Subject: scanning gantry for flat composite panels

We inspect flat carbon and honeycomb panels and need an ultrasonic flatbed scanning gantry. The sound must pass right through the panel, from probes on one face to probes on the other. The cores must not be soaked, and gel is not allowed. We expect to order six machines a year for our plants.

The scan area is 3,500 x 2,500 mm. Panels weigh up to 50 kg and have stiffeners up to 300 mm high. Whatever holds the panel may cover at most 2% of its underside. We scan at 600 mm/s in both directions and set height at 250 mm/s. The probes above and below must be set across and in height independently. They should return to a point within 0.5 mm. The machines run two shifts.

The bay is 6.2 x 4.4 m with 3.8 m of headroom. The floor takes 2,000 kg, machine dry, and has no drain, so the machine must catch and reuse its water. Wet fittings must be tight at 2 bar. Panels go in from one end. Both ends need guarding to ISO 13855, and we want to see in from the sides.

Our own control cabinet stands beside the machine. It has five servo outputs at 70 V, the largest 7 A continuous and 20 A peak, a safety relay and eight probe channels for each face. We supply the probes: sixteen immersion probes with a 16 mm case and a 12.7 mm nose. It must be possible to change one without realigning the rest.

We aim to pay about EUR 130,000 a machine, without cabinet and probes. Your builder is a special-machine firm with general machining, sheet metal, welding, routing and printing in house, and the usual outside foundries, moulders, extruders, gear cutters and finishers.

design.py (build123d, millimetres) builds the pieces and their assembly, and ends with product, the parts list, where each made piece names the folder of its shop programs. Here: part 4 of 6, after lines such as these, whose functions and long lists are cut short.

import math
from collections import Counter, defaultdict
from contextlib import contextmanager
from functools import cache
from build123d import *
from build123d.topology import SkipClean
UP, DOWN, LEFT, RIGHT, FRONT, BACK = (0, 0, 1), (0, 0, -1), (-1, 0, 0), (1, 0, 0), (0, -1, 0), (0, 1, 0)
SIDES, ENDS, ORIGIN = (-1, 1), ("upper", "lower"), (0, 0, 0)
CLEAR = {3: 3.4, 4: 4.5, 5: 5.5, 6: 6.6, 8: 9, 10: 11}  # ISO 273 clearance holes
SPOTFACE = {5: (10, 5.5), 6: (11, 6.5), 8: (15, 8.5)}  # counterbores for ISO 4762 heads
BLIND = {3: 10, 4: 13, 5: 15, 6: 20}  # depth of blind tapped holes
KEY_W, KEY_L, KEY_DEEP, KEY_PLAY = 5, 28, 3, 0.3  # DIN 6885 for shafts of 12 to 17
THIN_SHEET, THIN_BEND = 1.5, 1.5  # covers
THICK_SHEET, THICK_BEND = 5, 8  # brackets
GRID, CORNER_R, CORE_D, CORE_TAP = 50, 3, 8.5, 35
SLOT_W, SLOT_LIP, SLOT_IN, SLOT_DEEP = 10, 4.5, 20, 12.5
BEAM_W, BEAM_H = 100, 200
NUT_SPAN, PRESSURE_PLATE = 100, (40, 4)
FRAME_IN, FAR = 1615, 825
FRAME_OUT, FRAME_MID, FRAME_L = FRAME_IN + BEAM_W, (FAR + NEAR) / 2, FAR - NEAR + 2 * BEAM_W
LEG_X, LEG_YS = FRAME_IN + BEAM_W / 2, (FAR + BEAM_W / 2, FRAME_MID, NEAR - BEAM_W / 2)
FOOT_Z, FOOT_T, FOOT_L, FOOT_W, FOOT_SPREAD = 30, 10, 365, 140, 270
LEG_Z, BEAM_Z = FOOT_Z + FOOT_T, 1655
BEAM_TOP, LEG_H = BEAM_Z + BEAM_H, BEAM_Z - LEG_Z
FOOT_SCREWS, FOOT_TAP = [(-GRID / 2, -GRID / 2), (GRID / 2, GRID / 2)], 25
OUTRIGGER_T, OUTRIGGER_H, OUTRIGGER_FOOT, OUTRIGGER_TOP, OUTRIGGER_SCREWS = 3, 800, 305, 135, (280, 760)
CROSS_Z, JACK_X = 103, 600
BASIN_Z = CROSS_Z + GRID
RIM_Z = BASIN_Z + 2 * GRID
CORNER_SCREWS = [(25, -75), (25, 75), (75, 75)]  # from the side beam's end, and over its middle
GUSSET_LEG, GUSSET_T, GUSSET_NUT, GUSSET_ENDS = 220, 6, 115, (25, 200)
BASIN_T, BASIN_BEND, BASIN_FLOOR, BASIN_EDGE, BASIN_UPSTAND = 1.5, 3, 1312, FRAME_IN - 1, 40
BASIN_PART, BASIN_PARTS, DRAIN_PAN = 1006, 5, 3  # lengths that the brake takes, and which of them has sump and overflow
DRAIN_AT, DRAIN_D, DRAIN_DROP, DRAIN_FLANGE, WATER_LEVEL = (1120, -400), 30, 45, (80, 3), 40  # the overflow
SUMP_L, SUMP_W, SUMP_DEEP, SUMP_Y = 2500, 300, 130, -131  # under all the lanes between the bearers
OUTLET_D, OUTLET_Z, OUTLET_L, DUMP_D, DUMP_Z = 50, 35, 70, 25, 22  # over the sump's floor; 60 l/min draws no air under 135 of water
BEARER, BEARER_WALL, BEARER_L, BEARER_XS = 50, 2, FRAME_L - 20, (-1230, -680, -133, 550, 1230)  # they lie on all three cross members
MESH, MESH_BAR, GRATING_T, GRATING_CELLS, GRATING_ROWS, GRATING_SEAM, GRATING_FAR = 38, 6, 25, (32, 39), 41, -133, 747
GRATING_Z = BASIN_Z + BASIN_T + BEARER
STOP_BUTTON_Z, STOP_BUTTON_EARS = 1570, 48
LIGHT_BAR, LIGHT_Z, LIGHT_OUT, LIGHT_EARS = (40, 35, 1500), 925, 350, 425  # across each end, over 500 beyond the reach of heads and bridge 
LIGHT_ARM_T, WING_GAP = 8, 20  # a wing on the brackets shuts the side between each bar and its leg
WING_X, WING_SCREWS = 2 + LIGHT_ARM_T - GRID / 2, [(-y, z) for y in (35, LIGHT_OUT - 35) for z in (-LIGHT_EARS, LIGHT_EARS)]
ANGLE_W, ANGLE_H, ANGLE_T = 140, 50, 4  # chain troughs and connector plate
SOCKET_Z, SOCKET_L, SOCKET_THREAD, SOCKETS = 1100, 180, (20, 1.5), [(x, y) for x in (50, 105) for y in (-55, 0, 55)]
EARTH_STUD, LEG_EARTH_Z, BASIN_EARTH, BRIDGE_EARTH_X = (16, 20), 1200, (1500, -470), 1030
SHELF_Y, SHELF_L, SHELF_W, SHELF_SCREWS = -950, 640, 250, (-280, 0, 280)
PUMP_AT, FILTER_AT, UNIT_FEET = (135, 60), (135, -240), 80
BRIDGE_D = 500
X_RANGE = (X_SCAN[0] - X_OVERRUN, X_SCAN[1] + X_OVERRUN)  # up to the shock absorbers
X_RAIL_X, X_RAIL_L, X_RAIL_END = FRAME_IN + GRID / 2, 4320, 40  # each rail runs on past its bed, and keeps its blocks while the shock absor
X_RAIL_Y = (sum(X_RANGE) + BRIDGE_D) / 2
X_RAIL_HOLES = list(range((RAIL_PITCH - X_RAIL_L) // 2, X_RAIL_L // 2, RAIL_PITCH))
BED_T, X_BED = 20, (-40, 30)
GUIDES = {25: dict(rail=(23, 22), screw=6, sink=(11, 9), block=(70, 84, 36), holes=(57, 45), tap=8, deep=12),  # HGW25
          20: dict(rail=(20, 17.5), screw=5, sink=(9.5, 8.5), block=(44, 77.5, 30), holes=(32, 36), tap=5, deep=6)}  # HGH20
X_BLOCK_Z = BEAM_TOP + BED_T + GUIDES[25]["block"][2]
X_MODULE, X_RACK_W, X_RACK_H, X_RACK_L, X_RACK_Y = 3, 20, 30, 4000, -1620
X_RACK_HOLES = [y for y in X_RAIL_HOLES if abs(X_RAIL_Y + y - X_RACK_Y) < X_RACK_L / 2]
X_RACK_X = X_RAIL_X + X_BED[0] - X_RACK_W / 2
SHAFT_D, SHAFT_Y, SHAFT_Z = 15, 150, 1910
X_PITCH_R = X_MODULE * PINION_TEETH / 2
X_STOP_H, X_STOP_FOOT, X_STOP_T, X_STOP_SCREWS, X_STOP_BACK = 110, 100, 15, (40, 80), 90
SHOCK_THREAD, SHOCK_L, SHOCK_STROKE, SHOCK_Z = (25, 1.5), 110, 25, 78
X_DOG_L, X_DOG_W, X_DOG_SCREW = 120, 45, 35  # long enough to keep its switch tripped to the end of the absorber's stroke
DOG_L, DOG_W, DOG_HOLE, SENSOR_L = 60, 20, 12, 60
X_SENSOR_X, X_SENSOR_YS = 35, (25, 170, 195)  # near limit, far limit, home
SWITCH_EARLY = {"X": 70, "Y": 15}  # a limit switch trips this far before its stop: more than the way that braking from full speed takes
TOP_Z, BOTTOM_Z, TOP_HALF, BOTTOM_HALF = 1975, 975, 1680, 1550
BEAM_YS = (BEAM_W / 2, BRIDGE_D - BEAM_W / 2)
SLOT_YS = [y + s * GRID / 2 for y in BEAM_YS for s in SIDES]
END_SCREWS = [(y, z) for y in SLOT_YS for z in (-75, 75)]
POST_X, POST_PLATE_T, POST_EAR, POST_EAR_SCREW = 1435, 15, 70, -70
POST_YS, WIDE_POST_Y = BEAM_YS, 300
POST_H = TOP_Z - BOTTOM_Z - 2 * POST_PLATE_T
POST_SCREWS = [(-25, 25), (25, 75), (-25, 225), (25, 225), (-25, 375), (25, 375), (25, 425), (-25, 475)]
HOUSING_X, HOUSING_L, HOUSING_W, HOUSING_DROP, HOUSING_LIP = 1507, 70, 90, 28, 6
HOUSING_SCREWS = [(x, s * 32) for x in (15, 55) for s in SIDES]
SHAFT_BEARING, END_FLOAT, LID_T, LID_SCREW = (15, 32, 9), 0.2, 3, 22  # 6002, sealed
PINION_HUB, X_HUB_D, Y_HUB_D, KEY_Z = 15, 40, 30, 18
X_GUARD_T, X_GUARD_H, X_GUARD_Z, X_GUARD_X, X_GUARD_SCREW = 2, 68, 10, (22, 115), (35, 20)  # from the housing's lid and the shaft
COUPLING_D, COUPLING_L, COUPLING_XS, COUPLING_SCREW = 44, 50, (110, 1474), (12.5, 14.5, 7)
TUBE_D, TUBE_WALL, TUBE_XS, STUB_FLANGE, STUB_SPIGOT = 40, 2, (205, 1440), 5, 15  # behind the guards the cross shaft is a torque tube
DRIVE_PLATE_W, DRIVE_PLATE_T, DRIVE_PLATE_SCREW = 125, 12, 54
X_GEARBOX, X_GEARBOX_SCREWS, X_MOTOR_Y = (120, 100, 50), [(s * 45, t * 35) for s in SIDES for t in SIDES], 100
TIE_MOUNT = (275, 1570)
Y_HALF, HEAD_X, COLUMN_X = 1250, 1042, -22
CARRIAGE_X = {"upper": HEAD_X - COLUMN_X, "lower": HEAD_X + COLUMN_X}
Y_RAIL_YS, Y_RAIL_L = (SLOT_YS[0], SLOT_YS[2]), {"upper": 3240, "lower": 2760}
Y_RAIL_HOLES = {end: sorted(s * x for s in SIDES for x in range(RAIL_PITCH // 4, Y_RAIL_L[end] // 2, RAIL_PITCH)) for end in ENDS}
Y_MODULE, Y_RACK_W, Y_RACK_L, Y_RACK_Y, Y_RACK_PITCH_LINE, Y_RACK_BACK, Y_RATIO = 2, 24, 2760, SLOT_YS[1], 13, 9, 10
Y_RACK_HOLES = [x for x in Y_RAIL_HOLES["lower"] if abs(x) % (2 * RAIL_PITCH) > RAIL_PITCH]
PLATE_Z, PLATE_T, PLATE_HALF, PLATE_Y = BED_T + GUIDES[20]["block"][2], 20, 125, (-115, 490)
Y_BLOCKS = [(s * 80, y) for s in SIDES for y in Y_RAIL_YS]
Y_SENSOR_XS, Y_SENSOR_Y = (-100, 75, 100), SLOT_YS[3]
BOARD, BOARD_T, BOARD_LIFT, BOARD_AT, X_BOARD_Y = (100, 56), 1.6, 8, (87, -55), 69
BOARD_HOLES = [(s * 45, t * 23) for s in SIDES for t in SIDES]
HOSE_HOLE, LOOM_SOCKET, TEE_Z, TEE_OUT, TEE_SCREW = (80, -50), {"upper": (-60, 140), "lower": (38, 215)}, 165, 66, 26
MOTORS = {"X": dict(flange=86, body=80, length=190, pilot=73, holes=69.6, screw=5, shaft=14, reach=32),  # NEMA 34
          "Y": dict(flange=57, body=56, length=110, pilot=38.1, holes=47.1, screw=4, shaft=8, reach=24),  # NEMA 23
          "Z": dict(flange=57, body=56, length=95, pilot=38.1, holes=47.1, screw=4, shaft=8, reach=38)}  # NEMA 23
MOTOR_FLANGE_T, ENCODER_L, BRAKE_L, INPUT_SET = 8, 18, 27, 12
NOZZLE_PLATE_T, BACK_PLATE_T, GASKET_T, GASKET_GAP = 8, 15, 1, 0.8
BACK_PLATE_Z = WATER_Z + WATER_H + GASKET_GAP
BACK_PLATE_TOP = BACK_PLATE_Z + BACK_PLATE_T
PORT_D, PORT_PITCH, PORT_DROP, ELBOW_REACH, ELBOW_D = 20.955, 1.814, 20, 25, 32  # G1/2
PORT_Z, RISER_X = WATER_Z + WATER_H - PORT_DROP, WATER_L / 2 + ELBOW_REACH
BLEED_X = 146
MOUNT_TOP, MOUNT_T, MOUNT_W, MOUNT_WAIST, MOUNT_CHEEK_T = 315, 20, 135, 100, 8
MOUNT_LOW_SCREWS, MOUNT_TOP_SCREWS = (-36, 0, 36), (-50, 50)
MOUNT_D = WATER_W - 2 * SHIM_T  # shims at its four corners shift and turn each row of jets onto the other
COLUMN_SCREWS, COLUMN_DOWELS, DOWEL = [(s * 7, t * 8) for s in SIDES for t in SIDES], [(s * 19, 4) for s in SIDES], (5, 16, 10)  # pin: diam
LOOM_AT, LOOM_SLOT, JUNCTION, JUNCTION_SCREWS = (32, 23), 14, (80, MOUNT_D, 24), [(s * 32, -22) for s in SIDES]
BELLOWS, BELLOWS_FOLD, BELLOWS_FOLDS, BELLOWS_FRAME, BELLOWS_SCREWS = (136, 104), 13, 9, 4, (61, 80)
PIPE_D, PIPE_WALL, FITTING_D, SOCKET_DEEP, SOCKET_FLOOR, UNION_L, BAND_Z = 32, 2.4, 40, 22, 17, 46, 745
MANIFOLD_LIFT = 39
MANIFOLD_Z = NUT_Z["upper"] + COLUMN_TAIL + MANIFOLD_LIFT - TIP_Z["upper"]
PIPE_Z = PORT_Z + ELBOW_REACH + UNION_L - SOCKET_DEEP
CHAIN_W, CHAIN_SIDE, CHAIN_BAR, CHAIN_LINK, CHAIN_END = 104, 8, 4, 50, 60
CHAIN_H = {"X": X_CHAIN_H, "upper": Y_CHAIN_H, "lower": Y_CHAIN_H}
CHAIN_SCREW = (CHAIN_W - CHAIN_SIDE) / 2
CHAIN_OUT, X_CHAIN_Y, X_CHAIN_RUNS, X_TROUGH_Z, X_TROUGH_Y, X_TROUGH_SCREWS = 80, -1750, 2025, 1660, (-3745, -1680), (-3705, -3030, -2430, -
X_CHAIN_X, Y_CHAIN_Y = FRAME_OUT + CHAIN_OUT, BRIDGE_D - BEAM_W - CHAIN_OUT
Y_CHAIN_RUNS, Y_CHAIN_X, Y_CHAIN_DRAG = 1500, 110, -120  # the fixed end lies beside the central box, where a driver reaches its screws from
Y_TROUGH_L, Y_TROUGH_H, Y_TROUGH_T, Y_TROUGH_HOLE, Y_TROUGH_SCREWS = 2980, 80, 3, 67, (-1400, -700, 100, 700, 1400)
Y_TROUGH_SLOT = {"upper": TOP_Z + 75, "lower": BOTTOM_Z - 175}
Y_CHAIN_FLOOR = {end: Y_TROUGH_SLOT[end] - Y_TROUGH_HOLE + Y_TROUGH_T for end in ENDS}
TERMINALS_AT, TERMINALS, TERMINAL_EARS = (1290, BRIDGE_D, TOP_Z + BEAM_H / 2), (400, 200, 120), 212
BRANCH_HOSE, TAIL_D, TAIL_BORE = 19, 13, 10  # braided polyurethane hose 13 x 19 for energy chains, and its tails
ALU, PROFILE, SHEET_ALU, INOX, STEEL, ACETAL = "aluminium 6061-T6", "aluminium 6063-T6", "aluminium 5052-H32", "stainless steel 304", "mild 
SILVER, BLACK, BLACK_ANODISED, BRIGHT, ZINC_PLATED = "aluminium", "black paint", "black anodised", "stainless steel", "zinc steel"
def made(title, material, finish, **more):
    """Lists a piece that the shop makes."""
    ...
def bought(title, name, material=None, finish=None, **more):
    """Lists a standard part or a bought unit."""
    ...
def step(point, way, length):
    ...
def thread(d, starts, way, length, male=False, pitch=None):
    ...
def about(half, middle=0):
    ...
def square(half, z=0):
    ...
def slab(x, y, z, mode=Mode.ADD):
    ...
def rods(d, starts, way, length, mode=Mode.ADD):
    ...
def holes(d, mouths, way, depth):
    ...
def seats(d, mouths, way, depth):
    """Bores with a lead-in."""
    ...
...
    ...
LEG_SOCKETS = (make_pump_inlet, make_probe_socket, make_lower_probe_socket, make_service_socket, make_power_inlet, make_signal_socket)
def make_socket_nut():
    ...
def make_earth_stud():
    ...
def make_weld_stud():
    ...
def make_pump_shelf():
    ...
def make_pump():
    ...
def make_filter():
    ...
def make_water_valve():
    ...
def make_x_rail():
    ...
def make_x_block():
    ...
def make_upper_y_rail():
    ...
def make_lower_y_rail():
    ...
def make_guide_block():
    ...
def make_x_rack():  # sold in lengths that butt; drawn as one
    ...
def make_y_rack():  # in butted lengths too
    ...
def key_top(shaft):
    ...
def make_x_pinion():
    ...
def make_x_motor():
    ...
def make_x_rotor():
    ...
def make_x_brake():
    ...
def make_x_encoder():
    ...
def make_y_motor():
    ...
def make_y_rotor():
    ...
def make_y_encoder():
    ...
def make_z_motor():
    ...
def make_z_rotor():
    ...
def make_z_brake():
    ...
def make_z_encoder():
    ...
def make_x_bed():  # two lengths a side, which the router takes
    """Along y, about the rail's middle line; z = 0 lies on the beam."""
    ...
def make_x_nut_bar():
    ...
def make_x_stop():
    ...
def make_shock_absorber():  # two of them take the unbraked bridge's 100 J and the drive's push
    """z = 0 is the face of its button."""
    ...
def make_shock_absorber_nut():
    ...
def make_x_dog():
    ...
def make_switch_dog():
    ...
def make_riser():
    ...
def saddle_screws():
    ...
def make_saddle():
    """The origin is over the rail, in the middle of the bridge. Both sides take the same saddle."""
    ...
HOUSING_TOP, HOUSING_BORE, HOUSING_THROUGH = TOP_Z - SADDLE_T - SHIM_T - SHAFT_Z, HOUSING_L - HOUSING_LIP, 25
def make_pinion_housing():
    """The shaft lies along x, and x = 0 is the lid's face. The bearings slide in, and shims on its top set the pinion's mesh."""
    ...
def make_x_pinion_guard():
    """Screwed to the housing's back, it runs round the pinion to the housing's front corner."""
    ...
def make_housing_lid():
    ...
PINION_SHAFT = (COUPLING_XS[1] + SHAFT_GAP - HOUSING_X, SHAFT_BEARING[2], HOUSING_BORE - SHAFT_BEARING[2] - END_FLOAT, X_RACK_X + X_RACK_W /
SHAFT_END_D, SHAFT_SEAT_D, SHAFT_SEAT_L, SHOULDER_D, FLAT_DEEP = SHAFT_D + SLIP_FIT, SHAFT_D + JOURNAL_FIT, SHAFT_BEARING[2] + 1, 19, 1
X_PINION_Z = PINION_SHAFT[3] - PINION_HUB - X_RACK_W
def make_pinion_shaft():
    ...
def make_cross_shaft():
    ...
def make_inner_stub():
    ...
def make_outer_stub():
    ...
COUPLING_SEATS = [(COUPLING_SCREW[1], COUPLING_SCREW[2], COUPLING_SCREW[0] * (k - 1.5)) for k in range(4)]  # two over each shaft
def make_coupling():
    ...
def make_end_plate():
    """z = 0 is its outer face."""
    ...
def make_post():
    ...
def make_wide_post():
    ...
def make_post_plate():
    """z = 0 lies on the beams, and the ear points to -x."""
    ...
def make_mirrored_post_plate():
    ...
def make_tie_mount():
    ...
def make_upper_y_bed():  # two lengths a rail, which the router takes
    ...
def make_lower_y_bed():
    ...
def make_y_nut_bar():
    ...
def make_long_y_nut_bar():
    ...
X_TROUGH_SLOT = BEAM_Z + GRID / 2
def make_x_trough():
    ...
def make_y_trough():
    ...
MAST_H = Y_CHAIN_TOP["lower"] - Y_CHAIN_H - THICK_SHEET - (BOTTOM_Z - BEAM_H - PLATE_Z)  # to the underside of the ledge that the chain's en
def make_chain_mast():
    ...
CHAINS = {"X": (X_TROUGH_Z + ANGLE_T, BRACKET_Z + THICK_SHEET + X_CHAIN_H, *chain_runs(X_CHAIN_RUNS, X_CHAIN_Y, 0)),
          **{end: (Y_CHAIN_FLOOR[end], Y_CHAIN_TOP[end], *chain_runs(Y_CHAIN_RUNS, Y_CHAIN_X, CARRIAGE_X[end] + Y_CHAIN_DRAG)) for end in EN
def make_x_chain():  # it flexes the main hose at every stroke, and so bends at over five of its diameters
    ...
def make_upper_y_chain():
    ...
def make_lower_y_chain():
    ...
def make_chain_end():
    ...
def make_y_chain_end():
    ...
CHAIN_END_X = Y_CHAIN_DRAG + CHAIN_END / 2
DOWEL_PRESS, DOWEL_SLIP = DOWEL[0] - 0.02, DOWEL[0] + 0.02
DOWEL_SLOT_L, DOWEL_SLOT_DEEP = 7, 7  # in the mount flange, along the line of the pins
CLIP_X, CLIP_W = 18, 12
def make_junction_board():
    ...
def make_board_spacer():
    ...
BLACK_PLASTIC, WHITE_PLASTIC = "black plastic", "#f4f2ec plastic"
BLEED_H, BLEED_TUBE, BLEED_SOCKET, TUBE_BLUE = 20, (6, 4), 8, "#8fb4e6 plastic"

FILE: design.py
@bought("Bleed valve", "bleed valve M5 with seal ring and push-in port for 6 tube", "brass CW617N", "nickel", threads=thread(5, [ORIGIN], DOWN, 6, True))
def make_bleed_valve():
    with BuildPart() as valve:
        turned([*shank(5, 6), (10, 0), (10, BLEED_H), (0, BLEED_H)])
        holes(BLEED_TUBE[0] - 0.08, [(0, 0, BLEED_H)], DOWN, BLEED_SOCKET)
    return valve.part


def bleed_tube(side, end_x, end_z):
    """From its valve over the end of the box, where it hangs free; z counts from the nozzle tips."""
    top = BACK_PLATE_TOP + BLEED_H
    corners = [(BLEED_X, 0, top - BLEED_SOCKET), (BLEED_X, 0, top + 30), (184, 40, top + 30), (190, 40, 130), (end_x, 40, end_z)]
    with BuildPart() as tube:
        with BuildLine() as path:
            FilletPolyline(*[(side * x, y, z) for x, y, z in corners], radius=3 * BLEED_TUBE[0])
        with BuildSketch(Plane((side * BLEED_X, 0, top - BLEED_SOCKET))) as section:
            Circle(BLEED_TUBE[0] / 2)
            Circle(BLEED_TUBE[1] / 2, mode=Mode.SUBTRACT)
        sweep(section.sketch, path.wire())
    return tube.part


@bought("Left bleed tube", "polyurethane tube 6 x 4, 320 long", "TPU", TUBE_BLUE)
def make_left_bleed_tube():
    return bleed_tube(-1, 250, 0)


@bought("Right bleed tube", "polyurethane tube 6 x 4, 260 long", "TPU", TUBE_BLUE)
def make_right_bleed_tube():
    return bleed_tube(1, 225, 50)


PORT_L, PORT_BORE = 14, 14


@bought("Port elbow", "elbow G1/2 male to G1/2 female, with thread seal", "PP", BLACK_PLASTIC,
        threads=thread(PORT_D, [(-ELBOW_REACH, 0, 0)], LEFT, PORT_L, True, PORT_PITCH) + thread(PORT_D, [(0, 0, ELBOW_REACH)], DOWN, PORT_L, pitch=PORT_PITCH))
def make_port_elbow():
    with BuildPart() as elbow:
        rods(PORT_D, [ORIGIN], LEFT, ELBOW_REACH + PORT_L)
        pipe_corner(ELBOW_D, PORT_BORE, ELBOW_REACH, ELBOW_REACH)
        holes(PORT_BORE, [ORIGIN], LEFT, ELBOW_REACH + PORT_L)
        holes(PORT_D, [(0, 0, ELBOW_REACH)], DOWN, PORT_L)
    return elbow.part


@made("Mount cheek", ALU, BLACK_ANODISED)
def make_mount_cheek():
    """y counts from the nozzle tips."""
    neck = MOUNT_TOP - MOUNT_T
    half = [(MOUNT_WAIST / 2, BACK_PLATE_Z), (MOUNT_WAIST / 2, neck - 10), (MOUNT_W / 2, neck), (MOUNT_W / 2, MOUNT_TOP)]
    with BuildPart() as cheek:
        prism(half + [(-x, y) for x, y in half[::-1]], Plane.XY, (0, MOUNT_CHEEK_T), corner=3)
        holes(CLEAR[5], [(x, BACK_PLATE_Z + BACK_PLATE_T / 2, 0) for x in MOUNT_LOW_SCREWS] + [(x, neck + MOUNT_T / 2, 0) for x in MOUNT_TOP_SCREWS], UP, MOUNT_CHEEK_T)
    return cheek.part


@made("Mount flange", ALU, BLACK_ANODISED)
def make_mount_flange():
    with BuildPart() as flange:
        slab(about(MOUNT_W / 2), about(MOUNT_D / 2), (0, MOUNT_T))
        counterbores(6, [(x, y, 0) for x, y in COLUMN_SCREWS], UP, MOUNT_T)
        holes(DOWEL_SLIP, [(*COLUMN_DOWELS[0], 0)], UP, MOUNT_T)
        with BuildSketch(Plane.XY.offset(MOUNT_T)):  # one pin locates the head, and the other only clocks it
            with Locations(COLUMN_DOWELS[1]):
                SlotOverall(DOWEL_SLOT_L, DOWEL_SLIP)
        extrude(amount=-DOWEL_SLOT_DEEP, mode=Mode.SUBTRACT)
        holes(LOOM_SLOT, [(*LOOM_AT, 0)], UP, MOUNT_T)
        slab(about(LOOM_SLOT / 2, LOOM_AT[0]), (LOOM_AT[1], MOUNT_D / 2), (0, MOUNT_T), Mode.SUBTRACT)  # the loom is laid in from behind
        holes(CLEAR[4], [(x, 0, 0) for x in about(BELLOWS_SCREWS[0])], UP, MOUNT_T)
        holes(4, [(x, y, 0) for x, y in JUNCTION_SCREWS], UP, 14)
        for s in SIDES:
            holes(5, [(x, s * MOUNT_D / 2, MOUNT_T / 2) for x in MOUNT_TOP_SCREWS], (0, -s, 0), BLIND[5])
    return flange.part


@bought("Coax junction", "sealed junction block, eight coaxial sockets to one loom with its plug", "PA6", BLACK_PLASTIC, grams=180)
def make_coax_junction():
    with BuildPart() as block:
        slab(about(JUNCTION[0] / 2), about(JUNCTION[1] / 2), (-JUNCTION[2], 0))
        holes(CLEAR[4], [(x, y, 0) for x, y in JUNCTION_SCREWS], DOWN, JUNCTION[2])
    return block.part


PORT_SPIGOT = [(PORT_BORE, 2 - PORT_L), (PORT_D - 2, 2 - PORT_L), (PORT_D, 3 - PORT_L), (PORT_D, 0)]
PORT_MALE = thread(PORT_D, [ORIGIN], DOWN, PORT_L - 2, True, PORT_PITCH)
GLUE_PLAY = 0.1

@bought("Union", "PVC adaptor union, G1/2 male to 32 socket", "PVC", WHITE_PLASTIC, threads=PORT_MALE)
def make_union():
    floor = UNION_L - SOCKET_DEEP
    with BuildPart() as union:
        turned([*PORT_SPIGOT, (FITTING_D - 2, 0), (FITTING_D - 2, 8), (PIPE_D - 4, 8), (PIPE_D - 4, 14), (FITTING_D + 2, 14), (FITTING_D + 2, UNION_L),
                (PIPE_D + 2, UNION_L), (PIPE_D + GLUE_PLAY, UNION_L - 1), (PIPE_D + GLUE_PLAY, floor), (PORT_BORE, floor)])
    return union.part


PIPE_BLUE = "#9db8e8 plastic"
RISER_PIPE_L, CROSS_PIPE_L = MANIFOLD_Z - SOCKET_FLOOR - PIPE_Z, RISER_X - 2 * SOCKET_FLOOR


@made("Riser pipe", "PVC", PIPE_BLUE)
def make_riser_pipe():
    return plain_ring(PIPE_D - 2 * PIPE_WALL, PIPE_D, RISER_PIPE_L)


@made("Cross pipe", "PVC", PIPE_BLUE)
def make_cross_pipe():
    return plain_ring(PIPE_D - 2 * PIPE_WALL, PIPE_D, CROSS_PIPE_L)


@bought("Pipe band", "PVC ring 32", "PVC", WHITE_PLASTIC)
def make_pipe_band():
    return plain_ring(PIPE_D + GLUE_PLAY, PIPE_D + 3, 11)


def sockets(ways):
    for way in ways:
        seats(PIPE_D + GLUE_PLAY, [step(ORIGIN, way, SOCKET_FLOOR + SOCKET_DEEP)], step(ORIGIN, way, -1), SOCKET_DEEP)


@bought("Pipe elbow", "PVC socket elbow 32", "PVC", WHITE_PLASTIC)
def make_pipe_elbow():
    with BuildPart() as elbow:
        pipe_corner(FITTING_D, 26, SOCKET_FLOOR + SOCKET_DEEP, SOCKET_FLOOR + SOCKET_DEEP)
        sockets((LEFT, UP))
    return elbow.part


TAIL_L = 55


@bought("Pipe tee", "PVC socket tee 32 with 13 hose tail", "PVC", WHITE_PLASTIC)
def make_pipe_tee():
    half = SOCKET_FLOOR + SOCKET_DEEP
    with BuildPart() as tee:
        rods(FITTING_D, [(-half, 0, 0)], RIGHT, 2 * half)
        rods(TAIL_D, [ORIGIN], UP, TAIL_L)
        holes(26, [(-half, 0, 0)], RIGHT, 2 * half)
        holes(TAIL_BORE, [ORIGIN], UP, TAIL_L)
        sockets((LEFT, RIGHT))
    return tee.part


CLIP_FOOT = 10


@bought("Pipe saddle", "pipe saddle 40", "PP", BLACK_PLASTIC)
def make_pipe_saddle():
    centre = (-CLIP_W / 2, 0, MANIFOLD_LIFT)
    with BuildPart() as clip:
        slab(about(CLIP_W / 2), about(12), (0, MANIFOLD_LIFT - 10))
        rods(FITTING_D + 6, [centre], RIGHT, CLIP_W)
        holes(FITTING_D, [centre], RIGHT, CLIP_W)
        slab(about(CLIP_W), about(FITTING_D), (MANIFOLD_LIFT - 1, 2 * MANIFOLD_LIFT), Mode.SUBTRACT)
        holes(CLEAR[5], [ORIGIN], UP, MANIFOLD_LIFT)
        holes(SPOTFACE[5][0], [(0, 0, CLIP_FOOT)], UP, MANIFOLD_LIFT)
    return clip.part


VALVE_NIPPLE, VALVE_L, VALVE_NECK, VALVE_BULB, VALVE_TAIL = 14, 132, 42, 72, 32
VALVE = "PVC ball check valve, G1/2 male to 19 hose tail"


@bought("Check valve", VALVE, "PVC", WHITE_PLASTIC, threads=PORT_MALE)
def make_check_valve():
    with BuildPart() as valve:
        turned([*PORT_SPIGOT, (24, 0), (24, VALVE_NIPPLE), (VALVE_NECK, VALVE_NIPPLE), (VALVE_NECK, 42), (VALVE_BULB - 12, 52), (VALVE_BULB, 68), (VALVE_BULB, 92), (VALVE_BULB - 10, 99),
                (VALVE_NECK, 99), (VALVE_NECK, VALVE_L), (PORT_BORE, VALVE_L)])
        fillet([edge for edge in valve.edges().filter_by(GeomType.CIRCLE) if edge.radius > VALVE_NECK / 2 + 1], 6)
    return valve.part


@bought("Valve tail", VALVE, "PVC", BLACK_PLASTIC)
def make_valve_tail():  # drawn with the hose's end on it; the other hose ends are crimped in ferrules that are not drawn
    with BuildPart() as tail:
        turned([(PORT_BORE, 0), (34, 0), (34, 10), (28, 10), (28, VALVE_TAIL), (PORT_BORE, VALVE_TAIL)])
    return tail.part


@bought("Hose clamp", "worm-drive hose clamp 20-32", INOX, BRIGHT)
def make_hose_clamp():
    with BuildPart() as clamp:
        rods(30, [ORIGIN], UP, 10)
        rods(8, [(-9, -17, 5)], RIGHT, 18)
        holes(28, [ORIGIN], UP, 10)
    return clamp.part


TEE_HALF, TEE_IN, TEE_FLANGE_T, TEE_D, TEE_BORE = 50, 30, 3, 16, 13


@bought("Hose tee", "bulkhead hose tee, one 13 tail to two 19, with two-hole flange", "PP", BLACK_PLASTIC)
def make_hose_tee():
    with BuildPart() as tee:
        slab(about(16), about(TEE_SCREW + 7), (0, TEE_FLANGE_T))
        rods(TAIL_D, [ORIGIN], DOWN, TEE_IN)
        rods(TEE_D, [ORIGIN], UP, TEE_OUT)
        rods(19, [(-TEE_HALF, 0, TEE_OUT)], RIGHT, 2 * TEE_HALF)
        holes(TAIL_BORE, [ORIGIN], DOWN, TEE_IN)
        holes(TEE_BORE, [ORIGIN], UP, TEE_OUT)
        holes(PORT_BORE, [(-TEE_HALF, 0, TEE_OUT)], RIGHT, 2 * TEE_HALF)
        holes(CLEAR[4], [(0, y, 0) for y in about(TEE_SCREW)], UP, TEE_FLANGE_T)
    return tee.part


# ---------------------------------------------------------------- side guards of both ends

@made("Light curtain wing", SHEET_ALU, SILVER)
@brushed(THIN_SHEET)
def make_light_curtain_wing():
    """x counts from the leg's face, and y from the middle of the light bar."""
    long, reach = LIGHT_BAR[2], LIGHT_OUT + LIGHT_BAR[1] / 2
    with BuildPart() as wing:
        with BuildSketch():
            with Locations((-(reach + WING_GAP) / 2, 0)):
                RectangleRounded(reach - WING_GAP, long, 5)
        extrude(amount=THIN_SHEET)
        holes(CLEAR[5] + 1, [(y, z, 0) for y, z in WING_SCREWS], UP, THIN_SHEET)
    return wing.part


# ---------------------------------------------------------------- the plan: where each copy goes, on which body, and in what order

# On the moving links, every screw that goes into metal takes thread locker.
PLACES, BODIES, ORDER, JOINS, SLOTS, NAMED = defaultdict(list), defaultdict(list), [], [], {}, {}
bench = dict(body="frame", base=Location(), steps=ORDER)


@contextmanager
def working(**changes):
    """Works on another body, in other coordinates or on another list of steps."""
    before = dict(bench)
    bench.update(changes)
    yield
    bench.update(before)


def at(origin=ORIGIN, z=UP, x=None):
    return Plane(origin, x_dir=x, z_dir=z).location


def numbers(vector):
    return [round(v, 3) + 0 for v in vector]


def spot(point):
    return numbers((bench["base"] * Pos(*point)).position)


def heading(way):
    return numbers(Vector(spot(way)) - Vector(spot(ORIGIN)))


def copies(piece, *places, body=None):
    placed = PLACES[piece.title]
    names = [f"{piece.title}-{len(placed) + k}" for k in range(1, len(places) + 1)]
    placed += [bench["base"] * place for place in places]
    BODIES[body or bench["body"]] += names
    return names


def fit(names, way=UP, travel=60, then=(), in_place=None, pushed=None):
    """One step of the order: the copies come from that way; then: the further moves of their way in, from the place outward; pushed: what is moved aside for them."""
    moves = {"in_place": in_place} if in_place else {"path": [heading(move) for move in (step(ORIGIN, way, travel), *then)]} if then else {"from": heading(way), "travel": travel}
    bench["steps"].append({"put": list(names), **moves, **({"aside": {name: heading(move) for name, move in pushed.items()}} if pushed else {})})
    return names


def put(piece, places, way=UP, travel=60, body=None, **more):
    return fit(copies(piece, *places, body=body), way, travel, **more)


def one(piece, place, way=UP, travel=60, body=None, **more):
    return put(piece, [place], way, travel, body, **more)[0]


def driven(piece, seats, way, body=None, travel=None, **more):
    """Screws, nuts and the like, which stand along the way that they come from."""
    return put(piece, [at(p, way) for p in seats], way, travel or getattr(piece, "length", 12) + 4, body, **more)


def join(how, first, *others):
    JOINS.extend([first, other, how] for other in others)


@contextmanager
def aside(name, way=UP, travel=60, **more):
    """A group that is built on the bench and then goes in as one."""
    steps, name = [], f"{name} {1 + sum('group' in s and s['group'].startswith(name) for s in ORDER)}"
    with working(steps=steps):
        yield
    ORDER.append({"group": name, "steps": steps})
    fit([f"@{name}"], way, travel, **more)


def slotted(piece, place, along, length):
    """The first piece of a group: a profile, whose slot nuts slide in from its end."""
    name = one(piece, place)
    fit([], along, length)
    SLOTS[name] = bench["steps"][-1]
    return name


def beam(piece, place, along, length, way=UP, travel=120):
    with aside(piece.title.lower(), way, travel):
        name = slotted(piece, place, along, length)
    return name


def slide_in(profile_name, piece, points, way):
    along = SLOTS[profile_name]["from"]
    SLOTS[profile_name]["put"] += copies(piece, *[at(p, way, along) for p in points])


def slot_screws(profile_name, screw, points, way, grip, span=0, **more):
    """Screws through something grip thick into slot nuts; the points lie on the profile's face."""
    slide_in(profile_name, slot_nut(screw.d, span), points, way)
    along = SLOTS[profile_name]["from"]
    driven(screw, [step(step(p, way, grip), along, k) for p in points for k in sorted({-span / 2, span / 2})], way, **more)


def butt_screws(profile_name, screw, points, way, other=None):
    """Through access holes in a profile into what lies on its face at the points; way: out of that face. other: a profile there that takes slot nuts."""
    slide_in(profile_name, pressure_plate(screw.d), points, way)
    back, grip = step(ORIGIN, way, -1), SLOT_LIP + PRESSURE_PLATE[1]
    if other:
        slot_screws(other, screw, points, back, grip, travel=BEAM_W + GRID)
    else:
        driven(screw, [step(p, back, grip) for p in points], back, travel=BEAM_W + GRID)


def rail_screws(screw, size, origin, along, way, places, blocks, travel=None):
    """Places count along the rail's seat from the origin; blocks: their names and places. They are slid along where they cover a hole."""
    guide = GUIDES[size]
    reach, top = (guide["block"][1] + guide["sink"][0]) / 2, step(origin, way, guide["rail"][1] - guide["sink"][1])
    covered = {u: u - v + math.copysign(reach, v - u) for u in places for v in blocks.values() if abs(u - v) < reach}
    driven(screw, [step(top, along, u) for u in places if u not in covered], way, travel=travel)
    for u, shift in covered.items():
        driven(screw, [step(top, along, u)], way, travel=travel, pushed={name: step(ORIGIN, along, shift) for name in blocks})


def clinch_in(sheet, d, seats, way):
    for seat in seats:
        join("press", sheet, *driven(clinch(d), [seat], way, travel=8, then=[(-seat[0] / 2, 0, 0)] if seat[0] else ()))


def switches(tips, way, near, far):
    """Switches that stand from their tips along the way, each between two nuts."""
    put(make_switch, [at(p, way) for p in tips], way, SENSOR_L)
    put(thin_nut("M8x1"), [at(step(p, way, far), way) for p in tips], way, SENSOR_L)
    put(thin_nut("M8x1"), [at(step(p, way, near - 4), way) for p in tips], step(ORIGIN, way, -1), near + 1)


def keyed_pinion(piece, wide, bore, screw_length, way):
    """In the pinion's coordinates: the key, the pinion from that way, and the set screw."""
    one(make_key, Pos(bore / 2 - KEY_DEEP, 0, KEY_Z), RIGHT, 10)
    name = one(piece, Location(), way, 45)
    driven(grub(6, screw_length), [(key_top(bore) + screw_length, 0, wide + PINION_HUB / 2)], RIGHT)
    return name


def earth_stud(profile_name, point, way):
    slide_in(profile_name, slot_nut(8), [point], way)
    driven(make_earth_stud, [point], way)


def junction_board(place):
    """The place is the face that its spacers stand on."""
    with working(base=bench["base"] * place):
        driven(make_board_spacer, [(x, y, 0) for x, y in BOARD_HOLES], UP)
        one(make_junction_board, Pos(0, 0, BOARD_LIFT), UP, 200)
        driven(cap(3, 16), [(x, y, BOARD_LIFT + BOARD_T) for x, y in BOARD_HOLES], UP)


def chain(piece, which, fixed, along, bodies):
    """An energy chain with its two end links; fixed is the point of the trough where it starts."""
    floor, top, lower, upper = CHAINS[which]
    loop, link = step(fixed, along, -lower), make_chain_end if which == "X" else make_y_chain_end
    names = copies(piece, at(step(loop, UP, (top - floor) / 2), UP, along), body=bodies[0])
    names += copies(link, at(step(fixed, along, CHAIN_END / 2), UP, along), body=bodies[0])
    high, way = (top, DOWN) if which == "upper" else (top - CHAIN_H[which], UP)  # the upper chain's moving end hangs under its carriage, and the others stand on bracket and mast
    names += copies(link, at(step(step(loop, along, upper + CHAIN_END / 2), UP, high - floor), way, along), body=bodies[1])
    NAMED[which, "chain"] = fit(names, UP, 260)[0]


def anchor_chain(screw, fixed, along, t, travel=None):
    """Up through a trough of thickness t into the fixed end link."""
    across = (abs(along[1]), abs(along[0]), 0)
    driven(screw, [step(step(step(fixed, along, CHAIN_END / 2), DOWN, t), across, s * CHAIN_SCREW) for s in SIDES], DOWN, travel=travel)


def servo(axis, place, rotor_body, way):
    parts = {"X": (make_x_motor, make_x_rotor, make_x_encoder, make_x_brake), "Y": (make_y_motor, make_y_rotor, make_y_encoder), "Z": (make_z_motor, make_z_rotor, make_z_encoder, make_z_brake)}[axis]
    return fit([copies(piece, place, body=rotor_body if k == 1 else None)[0] for k, piece in enumerate(parts)], way, MOTORS[axis]["reach"] + 10)


def geared_servo(axis, place, rotor_body):
    """A motor on its gearbox; the input's set screw is reached through a hole in the case."""
    m = MOTORS[axis]
    with working(base=bench["base"] * place):
        names = servo(axis, Location(), rotor_body, DOWN)
        driven(cap(m["screw"], 16), square(m["holes"] / 2, -MOTOR_FLANGE_T), DOWN)
        put(grub(5, 6), [at((m["shaft"] / 2 - FLAT_DEEP + 6, 0, INPUT_SET), RIGHT)], RIGHT, m["flange"] / 2, rotor_body)
    return names


def plan_frame():
    legs, out = {}, {s: (s, 0, 0) for s in SIDES}
    for s in SIDES:
        for y in LEG_YS:
            with aside("leg"):
                leg = legs[s, y] = slotted(make_right_leg if s > 0 else make_left_leg, Pos(s * LEG_X, y, LEG_Z + LEG_H / 2), UP, LEG_H)
                plate = one(make_foot_plate, at((s * LEG_X, y, FOOT_Z), UP, out[s]), DOWN)
                driven(flat(10, 30), [(s * LEG_X + u, y + v, FOOT_Z) for u, v in FOOT_SCREWS], DOWN)
                join("weld", plate, one(make_outrigger, at((s * LEG_X, y - GRID - OUTRIGGER_T / 2, LEG_Z), (0, -s, 0), out[s]), FRONT))
                slot_screws(leg, cap(8, 12), [(s * (LEG_X + GRID / 2), y - GRID, LEG_Z + z) for z in OUTRIGGER_SCREWS], FRONT, OUTRIGGER_T)
                feet = [(s * (LEG_X + x), y, 0) for x in (0, FOOT_SPREAD)]
                driven(thin_nut("M16"), [step(p, UP, FOOT_Z) for p in feet], DOWN)
                put(make_levelling_foot, [Pos(*p) for p in feet], DOWN, 50)
    for y in LEG_YS:
        with aside("cross member", UP, 200):
            member = slotted(make_cross_member, Pos(0, y + GRID / 2, CROSS_Z), RIGHT, 2 * FRAME_IN)
            feet = [(x, y + GRID / 2, CROSS_Z - GRID) for x in about(JACK_X)]
            slide_in(member, slot_nut(8), feet, DOWN)
            driven(make_jack_foot, feet, DOWN)
        for s in SIDES:
            butt_screws(legs[s, y], cap(10, 35), [(s * FRAME_IN, y + GRID / 2, z) for z in about(GRID / 2, CROSS_Z)], out[-s])
    for s in SIDES:
        x, z = s * (FRAME_IN - GRID / 2), RIM_Z - GRID
        rail = NAMED[s, "rail"] = beam(make_side_rail, Pos(x, FRAME_MID, z), BACK, FRAME_L)
        for y in LEG_YS:
            butt_screws(legs[s, y], cap(8, 20), [(s * FRAME_IN, y - GRID / 2, z + GRID / 2)], out[-s], rail)
        for e in SIDES:
            join("press", rail, one(make_rail_cap, at((x, FRAME_MID + e * FRAME_L / 2, z), (0, e, 0), RIGHT), (0, e, 0), 20))
    plan_basin()

    middle = BEAM_Z + BEAM_H / 2
    for s in SIDES:
        side = NAMED[s, "side"] = beam(make_side_beam, at((s * LEG_X, FRAME_MID, middle), UP, out[s]), BACK, FRAME_L)
        for y, e in zip(LEG_YS, (-1, 1, 1)):
            gusset(side, legs[s, y], (s * FRAME_OUT, y + e * GRID, BEAM_Z), (0, e, 0), out[s])
        for e in SIDES:
            join("press", side, one(make_beam_cap, at((s * LEG_X, FRAME_MID + e * FRAME_L / 2, middle), (0, e, 0), RIGHT), (0, e, 0), 20))
    for e, y in ((1, LEG_YS[0]), (-1, LEG_YS[2])):
        end = NAMED[e, "end"] = beam(make_end_beam, Pos(0, y, middle), RIGHT, 2 * FRAME_IN, UP, 220)
        for s in SIDES:
            butt_screws(NAMED[s, "side"], cap(10, 35), [(s * FRAME_IN, y + e * (GRID - v), middle + z) for v, z in CORNER_SCREWS], out[-s])
            gusset(end, legs[s, y], (s * FRAME_IN, y + e * GRID, BEAM_Z), out[-s], (0, e, 0))
    NAMED["legs"] = legs


def gusset(beam_name, leg, corner, along, face):
    normal = Vector(along).cross(Vector(UP))
    one(make_gusset, at(step(corner, face, GUSSET_T / 2), normal, along), face, 20)
    slot_screws(beam_name, cap(8, 16), [step(step(corner, along, GUSSET_NUT), UP, GRID / 2)], face, GUSSET_T, NUT_SPAN)
    slot_screws(beam_name, cap(8, 16), [step(step(corner, along, u), UP, GRID / 2) for u in GUSSET_ENDS], face, GUSSET_T)
    slot_screws(leg, cap(8, 16), [step(step(corner, along, -GRID / 2), DOWN, GUSSET_NUT)], face, GUSSET_T, NUT_SPAN)


PAN_YS = [FRAME_MID + BASIN_PART * (k - (BASIN_PARTS - 1) / 2) for k in range(BASIN_PARTS)]
DRAIN, RIM_EARTH = (DRAIN_AT[0], PAN_YS[DRAIN_PAN] + DRAIN_AT[1], BASIN_Z - DRAIN_DROP), (BASIN_EARTH[0], PAN_YS[DRAIN_PAN] + BASIN_EARTH[1], RIM_Z)

SUMP = (0, PAN_YS[DRAIN_PAN] + SUMP_Y, BASIN_Z - SUMP_DEEP)
OUTLET = (SUMP_L / 2, SUMP[1], SUMP[2] + OUTLET_Z)


def plan_basin():
    with aside("basin", UP, 300):
        pans = [one(make_basin_drain_pan if k == DRAIN_PAN else make_basin_pan, Pos(0, y, BASIN_Z), BACK, 20) for k, y in enumerate(PAN_YS)]
        for before, after in zip(pans, pans[1:]):
            join("weld", before, after)
        sump = one(make_sump, Pos(*SUMP), DOWN, 20)
        join("weld", pans[DRAIN_PAN], sump)
        for e in SIDES:
            join("weld", one(make_sump_side, at(step(SUMP, BACK, e * (SUMP_W + BASIN_T) / 2), FRONT, RIGHT), (0, e, 0), 20), sump, pans[DRAIN_PAN])
        join("weld", sump, one(make_sump_outlet, at(OUTLET, RIGHT), RIGHT, 20), one(make_dump_valve, at((-SUMP_L / 2, SUMP[1], SUMP[2] + DUMP_Z), LEFT, UP), LEFT, 20))
        join("weld", pans[DRAIN_PAN], one(make_drain_elbow, at(DRAIN, UP, LEFT), DOWN, 60))
        join("weld", pans[DRAIN_PAN], *driven(make_weld_stud, [RIM_EARTH], DOWN))
        bearers = put(make_bearer, [Pos(x, FRAME_MID, GRATING_Z - BEARER / 2) for x in BEARER_XS], UP, 150)
        for bearer in bearers:
            join("weld", bearer, *pans)
        for e, pan in zip(SIDES, (pans[0], pans[-1])):
            join("weld", pan, one(make_basin_end, at((0, FRAME_MID + e * (BASIN_PARTS * BASIN_PART + BASIN_T) / 2, BASIN_Z), FRONT, RIGHT), (0, e, 0), 20))
        for e in SIDES:
            mouths = [at((x, FRAME_MID + e * BEARER_L / 2, GRATING_Z - BEARER / 2), (0, e, 0), RIGHT) for x in BEARER_XS]
            for plug_name, bearer in zip(put(make_bearer_plug, mouths, (0, e, 0), 17, then=[(0, 0, 160)]), bearers):
                join("press", bearer, plug_name)
    for pan in pans:
        join("rests", pan, *[NAMED[s, "rail"] for s in SIDES])
    for row in range(3):
        y = GRATING_FAR - (row + 0.5) * (GRATING_ROWS * MESH + 1)
        for s, piece, cells, under in zip(SIDES, (make_narrow_grating, make_wide_grating), GRATING_CELLS, (bearers[:3], bearers[2:])):
            join("rests", one(piece, Pos(GRATING_SEAM + s * (cells * MESH + MESH_BAR + 1) / 2, y, GRATING_Z)), *under)


SHELF = (FRAME_IN, SHELF_Y, BASIN_Z)
PUMP, FILTER_FOOT = [(FRAME_IN + x, SHELF_Y + y, BASIN_Z) for x, y in (PUMP_AT, FILTER_AT)]
STOP_BUTTONS = [((s * FRAME_OUT, y, STOP_BUTTON_Z), (s, 0, 0)) for s, y in ((-1, LEG_YS[0] + GRID / 2), (1, LEG_YS[2] - GRID / 2))]
LEG_EARTH, BRIDGE_EARTH = (FRAME_OUT, FRAME_MID - GRID / 2, LEG_EARTH_Z), (BRIDGE_EARTH_X, BRIDGE_D, TERMINALS_AT[2] + GRID / 2)
LIGHTS = {(s, e): (s * (LEG_X + e * GRID / 2), FRAME_MID + e * FRAME_L / 2, LIGHT_Z) for e in SIDES for s in SIDES}  # in the near legs' inner slots and the far legs' outer ones
SOCKET_AT = [(FRAME_OUT + x, FRAME_MID + y, SOCKET_Z + ANGLE_T) for x, y in SOCKETS]


def plan_services():
    legs = NAMED["legs"]
    one(make_pump_shelf, Pos(*SHELF), RIGHT)
    slot_screws(NAMED[1, "rail"], cap(8, 16), [(FRAME_IN, SHELF_Y + y, RIM_Z - GRID / 2) for y in SHELF_SCREWS], RIGHT, THICK_SHEET)
    one(make_pump, Pos(*PUMP))
    fit(copies(make_filter, Pos(*FILTER_FOOT)) + copies(make_water_valve, Pos(*FILTER_FOOT)))
    feet = [(x + s * UNIT_FEET, y, z) for x, y, z in (PUMP, FILTER_FOOT) for s in SIDES]
    driven(cap(8, 25), [step(p, UP, 8) for p in feet], UP, travel=450)
    driven(locking_nut(8), [step(p, DOWN, THICK_SHEET) for p in feet], DOWN)
    one(make_connector_plate, Pos(FRAME_OUT, FRAME_MID, SOCKET_Z), RIGHT)
    slot_screws(legs[1, FRAME_MID], cap(8, 16), [(FRAME_OUT, y, SOCKET_Z + ANGLE_H - 20) for y in about(GRID / 2, FRAME_MID)], RIGHT, ANGLE_T)
    for piece, point in zip(LEG_SOCKETS, SOCKET_AT):
        one(piece, Pos(*point), UP, 40)
    driven(make_socket_nut, [step(p, DOWN, ANGLE_T) for p in SOCKET_AT], DOWN, travel=30)
    earth_stud(legs[1, FRAME_MID], LEG_EARTH, RIGHT)
    for (point, way), leg in zip(STOP_BUTTONS, (legs[-1, LEG_YS[0]], legs[1, LEG_YS[2]])):
        fit([copies(piece, at(point, way, UP))[0] for piece in (make_stop_button_box, make_stop_button_lid, make_stop_button_knob)], way)
        slot_screws(leg, button(5, 12), [step(point, UP, z) for z in about(STOP_BUTTON_EARS)], way, 2)
    one(make_x_trough, Pos(FRAME_OUT, 0, X_TROUGH_Z), RIGHT)
    slot_screws(NAMED[1, "side"], cap(8, 16), [(FRAME_OUT, y, X_TROUGH_SLOT) for y in X_TROUGH_SCREWS], RIGHT, ANGLE_T)
    fixed = (X_CHAIN_X, X_CHAIN_Y, CHAINS["X"][0])
    chain(make_x_chain, "X", fixed, BACK, ("frame", "bridge"))
    anchor_chain(cap(5, 16), fixed, BACK, ANGLE_T)

def plan_x_tracks():
    bed_z, rail_z = BEAM_TOP + BED_T / 2, BEAM_TOP + BED_T
    for s in SIDES:
        side, x = NAMED[s, "side"], s * X_RAIL_X
        slide_in(side, make_x_nut_bar, [(x, X_RAIL_Y, BEAM_TOP)], UP)
        for y in about(X_RAIL_L / 4, X_RAIL_Y):
            one(make_x_bed, at((x, y, BEAM_TOP), UP, (s, 0, 0)))
        _, *blocks = fit(copies(make_x_rail, at((x, X_RAIL_Y, rail_z), UP, BACK)) + copies(make_x_block, *[at((x, y, rail_z), UP, BACK) for y in BEAM_YS], body="bridge"))
        rail_screws(cap(6, 45), 25, (x, 0, rail_z), BACK, UP, [X_RAIL_Y + y for y in X_RAIL_HOLES], dict(zip(blocks, BEAM_YS)))
        NAMED[s, "rack"] = one(make_x_rack, at((s * X_RACK_X, SHAFT_Y, SHAFT_Z - X_PITCH_R), RIGHT, BACK), (-s, 0, 0))
        driven(cap(6, 35), [(s * (X_RACK_X - X_RACK_W / 2), X_RAIL_Y + y, bed_z) for y in X_RACK_HOLES], (-s, 0, 0))
        for e, contact in zip(SIDES, (X_RANGE[0], X_RANGE[1] + BRIDGE_D)):
            y, out = contact + e * X_STOP_BACK, (0, e, 0)
            one(make_x_stop, at((s * LEG_X, y, BEAM_TOP), UP, (e, 0, 0)))
            slot_screws(side, cap(8, 25), [(u, y + e * v, BEAM_TOP) for u in about(GRID / 2, s * LEG_X) for v in X_STOP_SCREWS], UP, X_STOP_T)
            NAMED[s, e, "absorber"] = one(make_shock_absorber, at((s * LEG_X, contact, BEAM_TOP + SHOCK_Z), (0, -e, 0)), out, SHOCK_L + 10)
            driven(make_shock_absorber_nut, [(s * LEG_X, y + e * X_STOP_T, BEAM_TOP + SHOCK_Z)], out, travel=40)
    for e, end, sensor in zip(SIDES, X_RANGE, X_SENSOR_YS):
        point = (LEG_X + GRID / 2, end + sensor + e * (X_DOG_L / 2 - SWITCH_EARLY["X"]), BEAM_TOP)
        one(make_x_dog, Pos(*point), UP, 20)
        slot_screws(NAMED[1, "side"], cap(8, 20), [step(point, BACK, y) for y in about(X_DOG_SCREW)], UP, DOG_W - SPOTFACE[8][1], travel=80)


def dog(profile_name, point, along):
    one(make_switch_dog, at(point, UP, along), UP, 20)
    slot_screws(profile_name, cap(8, 20), [point], UP, DOG_W - SPOTFACE[8][1], travel=80)


def on_shaft(x):
    """A coupling's place, with its screws' heads down."""
    return at((x, SHAFT_Y, SHAFT_Z), RIGHT, FRONT)


def plan_saddle(s):
    axle = at((s * HOUSING_X, SHAFT_Y, SHAFT_Z), (s, 0, 0), BACK)
    risers = put(make_riser, [at((s * X_RAIL_X, y, X_BLOCK_Z), UP, BACK) for y in BEAM_YS])
    NAMED[s, -1, "riser"], NAMED[s, 1, "riser"] = risers
    with aside("saddle", UP, 120):
        one(make_pinion_housing, at((s * HOUSING_X, SHAFT_Y, SHAFT_Z), UP, (s, 0, 0)))
        with working(base=axle):
            with aside("pinion shaft", DOWN, 130):
                shaft = NAMED[s, "pinion shaft"] = one(make_pinion_shaft, Location(), body="X shaft")
                for z, way in ((0, DOWN), (PINION_SHAFT[2], UP)):
                    inner, _ = fit(copies(make_shaft_bearing_inner, Pos(0, 0, z), body="X shaft") + copies(make_shaft_bearing_outer, Pos(0, 0, z)), way, 110)
                    join("press", shaft, inner)
            one(make_housing_lid, Pos(0, 0, -LID_T), DOWN, 100)
            driven(button(4, 12), square(LID_SCREW, -LID_T), DOWN)
        with working(base=axle * Pos(0, 0, X_PINION_Z), body="X shaft"):
            NAMED[s, "pinion"] = keyed_pinion(make_x_pinion, X_RACK_W, SHAFT_D, 10, UP)
        with working(base=at((s * HOUSING_X, SHAFT_Y, SHAFT_Z + X_GUARD_Z), (0, 0, s), (s, 0, 0))):
            one(make_x_pinion_guard, Location(), RIGHT, 100)
            driven(button(4, 10, BLACK), [(X_GUARD_SCREW[0], HOUSING_W / 2 + X_GUARD_T, z) for z in about(X_GUARD_SCREW[1])], BACK)
        driven(shims(7, 13), [(s * (HOUSING_X + x), SHAFT_Y + y, SHAFT_Z + HOUSING_TOP) for x, y in HOUSING_SCREWS], UP)
        one(make_saddle, at((s * X_RAIL_X, BRIDGE_D / 2, TOP_Z), UP, (s, 0, 0)))
        driven(cap(6, 35), [(s * (HOUSING_X + x), SHAFT_Y + y, TOP_Z) for x, y in HOUSING_SCREWS], UP)
    driven(cap(8, 65), [(s * x, y, TOP_Z - SPOTFACE[8][1]) for x, y in saddle_screws()], UP)


def plan_cross_shaft(s):
    inward = (-s, 0, 0)
    with working(body="X shaft"):
        coupling = one(make_coupling, on_shaft(s * COUPLING_XS[1]), inward, 3 * COUPLING_L)
        with aside("cross shaft", inward, 2 * COUPLING_L):
            tube = one(make_cross_shaft, at((s * TUBE_XS[0], SHAFT_Y, SHAFT_Z), (s, 0, 0)))
            NAMED[s, "stub"], outer = [one(piece, at((s * x, SHAFT_Y, SHAFT_Z), (e * s, 0, 0)), (e * s, 0, 0), 20) for e, piece, x in zip(SIDES, (make_inner_stub, make_outer_stub), TUBE_XS)]
            join("weld", tube, NAMED[s, "stub"], outer)
        with working(base=on_shaft(s * COUPLING_XS[1])):
            driven(cap(5, 20), COUPLING_SEATS, BACK, travel=COUPLING_D, then=[(0, 0, -s * 3 * COUPLING_L), (0, BELOW_FRAME, 0)])
    join("clamp", coupling, NAMED[s, "pinion shaft"], outer)


def under_beams(beams, screw, xs, ys, z, way, grip, **more):
    for name, middle in zip(beams, BEAM_YS):
        points = [(x, y, z) for x in xs for y in ys if abs(y - middle) < GRID]
        if points:
            slot_screws(name, screw, points, way, grip, **more)


def end_plates(half, z):
    for s in SIDES:
        one(make_end_plate, at((s * half, BRIDGE_D / 2, z), (s, 0, 0), (0, s, 0)), (s, 0, 0), 30)
        driven(flat(10, 30), [(s * half, y, z + v) for y, v in END_SCREWS], (s, 0, 0))


def plan_posts(s, top):
    plates = (make_post_plate, make_mirrored_post_plate)[::s]
    with aside("posts", (-s, 0, 0), 150, then=[(0, -BRIDGE_D - 50, 0)]):
        middle = (TOP_Z + BOTTOM_Z) / 2
        one(plates[0], Pos(s * POST_X, 0, TOP_Z))
        put(make_post, [Pos(s * POST_X, y, middle) for y in POST_YS], DOWN)
        with aside("wide post", DOWN):
            wide = slotted(make_wide_post, Pos(s * POST_X, WIDE_POST_Y, middle), UP, POST_H)
        driven(flat(10, 40), [(s * (POST_X + x), y, TOP_Z) for x, y in POST_SCREWS], UP)
    under_beams(top, cap(8, 25), [s * (POST_X + POST_EAR_SCREW)], SLOT_YS, TOP_Z, DOWN, POST_PLATE_T)
    one(plates[1], at((s * POST_X, 0, BOTTOM_Z), DOWN, LEFT), DOWN)
    driven(flat(10, 40), [(s * (POST_X + x), y, BOTTOM_Z) for x, y in POST_SCREWS], DOWN)
    point = (s * (POST_X - GRID), *TIE_MOUNT)
    one(make_tie_mount, at(point, (-s, 0, 0), UP), (-s, 0, 0), 20)
    slot_screws(wide, button(5, 12), [point], (-s, 0, 0), 3)


def y_chain(end):
    """The lower chain takes its mast on the bench. The anchor's heads are low, as the lower carriage passes under them."""
    fixed, bodies = (Y_CHAIN_X, Y_CHAIN_Y, Y_CHAIN_FLOOR[end]), ("bridge", f"{end} carriage")
    if end == "upper":
        chain(make_upper_y_chain, end, fixed, RIGHT, bodies)
    else:
        with aside("lower chain", UP, 300):
            chain(make_lower_y_chain, end, fixed, RIGHT, bodies)
            with working(body=bodies[1], base=carriage_base(end)):
                one(make_chain_mast, at((-CHAIN_END_X, 0, PLATE_Z), DOWN, LEFT))
                driven(cap(5, 16), [(-CHAIN_END_X, y, PLATE_Z - MAST_H) for y in about(CHAIN_SCREW, Y_CHAIN_Y)], UP)
    anchor_chain(button(5, 16), fixed, RIGHT, Y_TROUGH_T, BELOW_FRAME)


def y_track(end, beams, face):
    """The trough with its chain, and then beds, rails and rack on the beams' outer face."""
    rear, floor, out = BRIDGE_D - BEAM_W, CHAINS[end][0], tuple(face.z_axis.direction * BEAM_H)
    one(make_y_trough, at((0, rear, floor - Y_TROUGH_T), UP, FRONT), FRONT, 20, then=[out])
    slot_screws(beams[1], cap(8, 12), [(x, rear, Y_TROUGH_SLOT[end]) for x in Y_TROUGH_SCREWS], FRONT, Y_TROUGH_T, travel=ANGLE_W + 20, then=[out])
    y_chain(end)
    with working(base=face):
        x = carriage_base(end).position.X * face.x_axis.direction.X
        for name, y in zip(beams, Y_RAIL_YS):
            slide_in(name, {"upper": make_long_y_nut_bar, "lower": make_y_nut_bar}[end], [(0, y, 0)], UP)
            for piece, turn in {"upper": [(make_upper_y_bed, 0), (make_upper_y_bed, 180)], "lower": [(make_lower_y_bed, 0)]}[end]:
                one(piece, Pos(0, y, 0) * Rot(0, 0, turn))
            rail = copies({"upper": make_upper_y_rail, "lower": make_lower_y_rail}[end], Pos(0, y, BED_T))
            places = [x + u for u, v in Y_BLOCKS if v == y]
            _, *blocks = fit(rail + copies(make_guide_block, *[Pos(u, y, BED_T) for u in places], body=f"{end} carriage"))
            rail_screws(cap(5, 40), 20, (0, y, BED_T), RIGHT, UP, Y_RAIL_HOLES[end], dict(zip(blocks, places)), 80)
        slide_in(beams[0], make_y_nut_bar, [(0, Y_RACK_Y, 0)], UP)
        NAMED[end, "rack"] = one(make_y_rack, Pos(0, Y_RACK_Y + Y_RACK_PITCH_LINE, Y_RACK_W / 2))
        driven(cap(5, 35), [(u, Y_RACK_Y, Y_RACK_W) for u in Y_RACK_HOLES], UP, travel=80)
        for s, sensor in zip(SIDES, Y_SENSOR_XS):
            dog(beams[1], (s * (Y_HALF - SWITCH_EARLY["Y"] + DOG_HOLE) + sensor, Y_SENSOR_Y, 0), (s, 0, 0))


def beam_face(end):
    return Pos(0, 0, TOP_Z + BEAM_H) if end == "upper" else at((0, 0, BOTTOM_Z - BEAM_H), DOWN, LEFT)


def carriage_base(end):
    return Pos(CARRIAGE_X[end], 0, 0) * beam_face(end)


X_MOTOR_AT = at((0, SHAFT_Y + X_MOTOR_Y, SHAFT_Z), FRONT, RIGHT)
X_BOARD_AT = at((0, X_BOARD_Y, TOP_Z - DRIVE_PLATE_T), DOWN, RIGHT)
SWITCH_GAP, BELOW_FRAME = 1.5, 360
X_SWITCH_TIPS = [(TOP_HALF + X_SENSOR_X, y, BEAM_TOP + DOG_W + SWITCH_GAP) for y in X_SENSOR_YS]
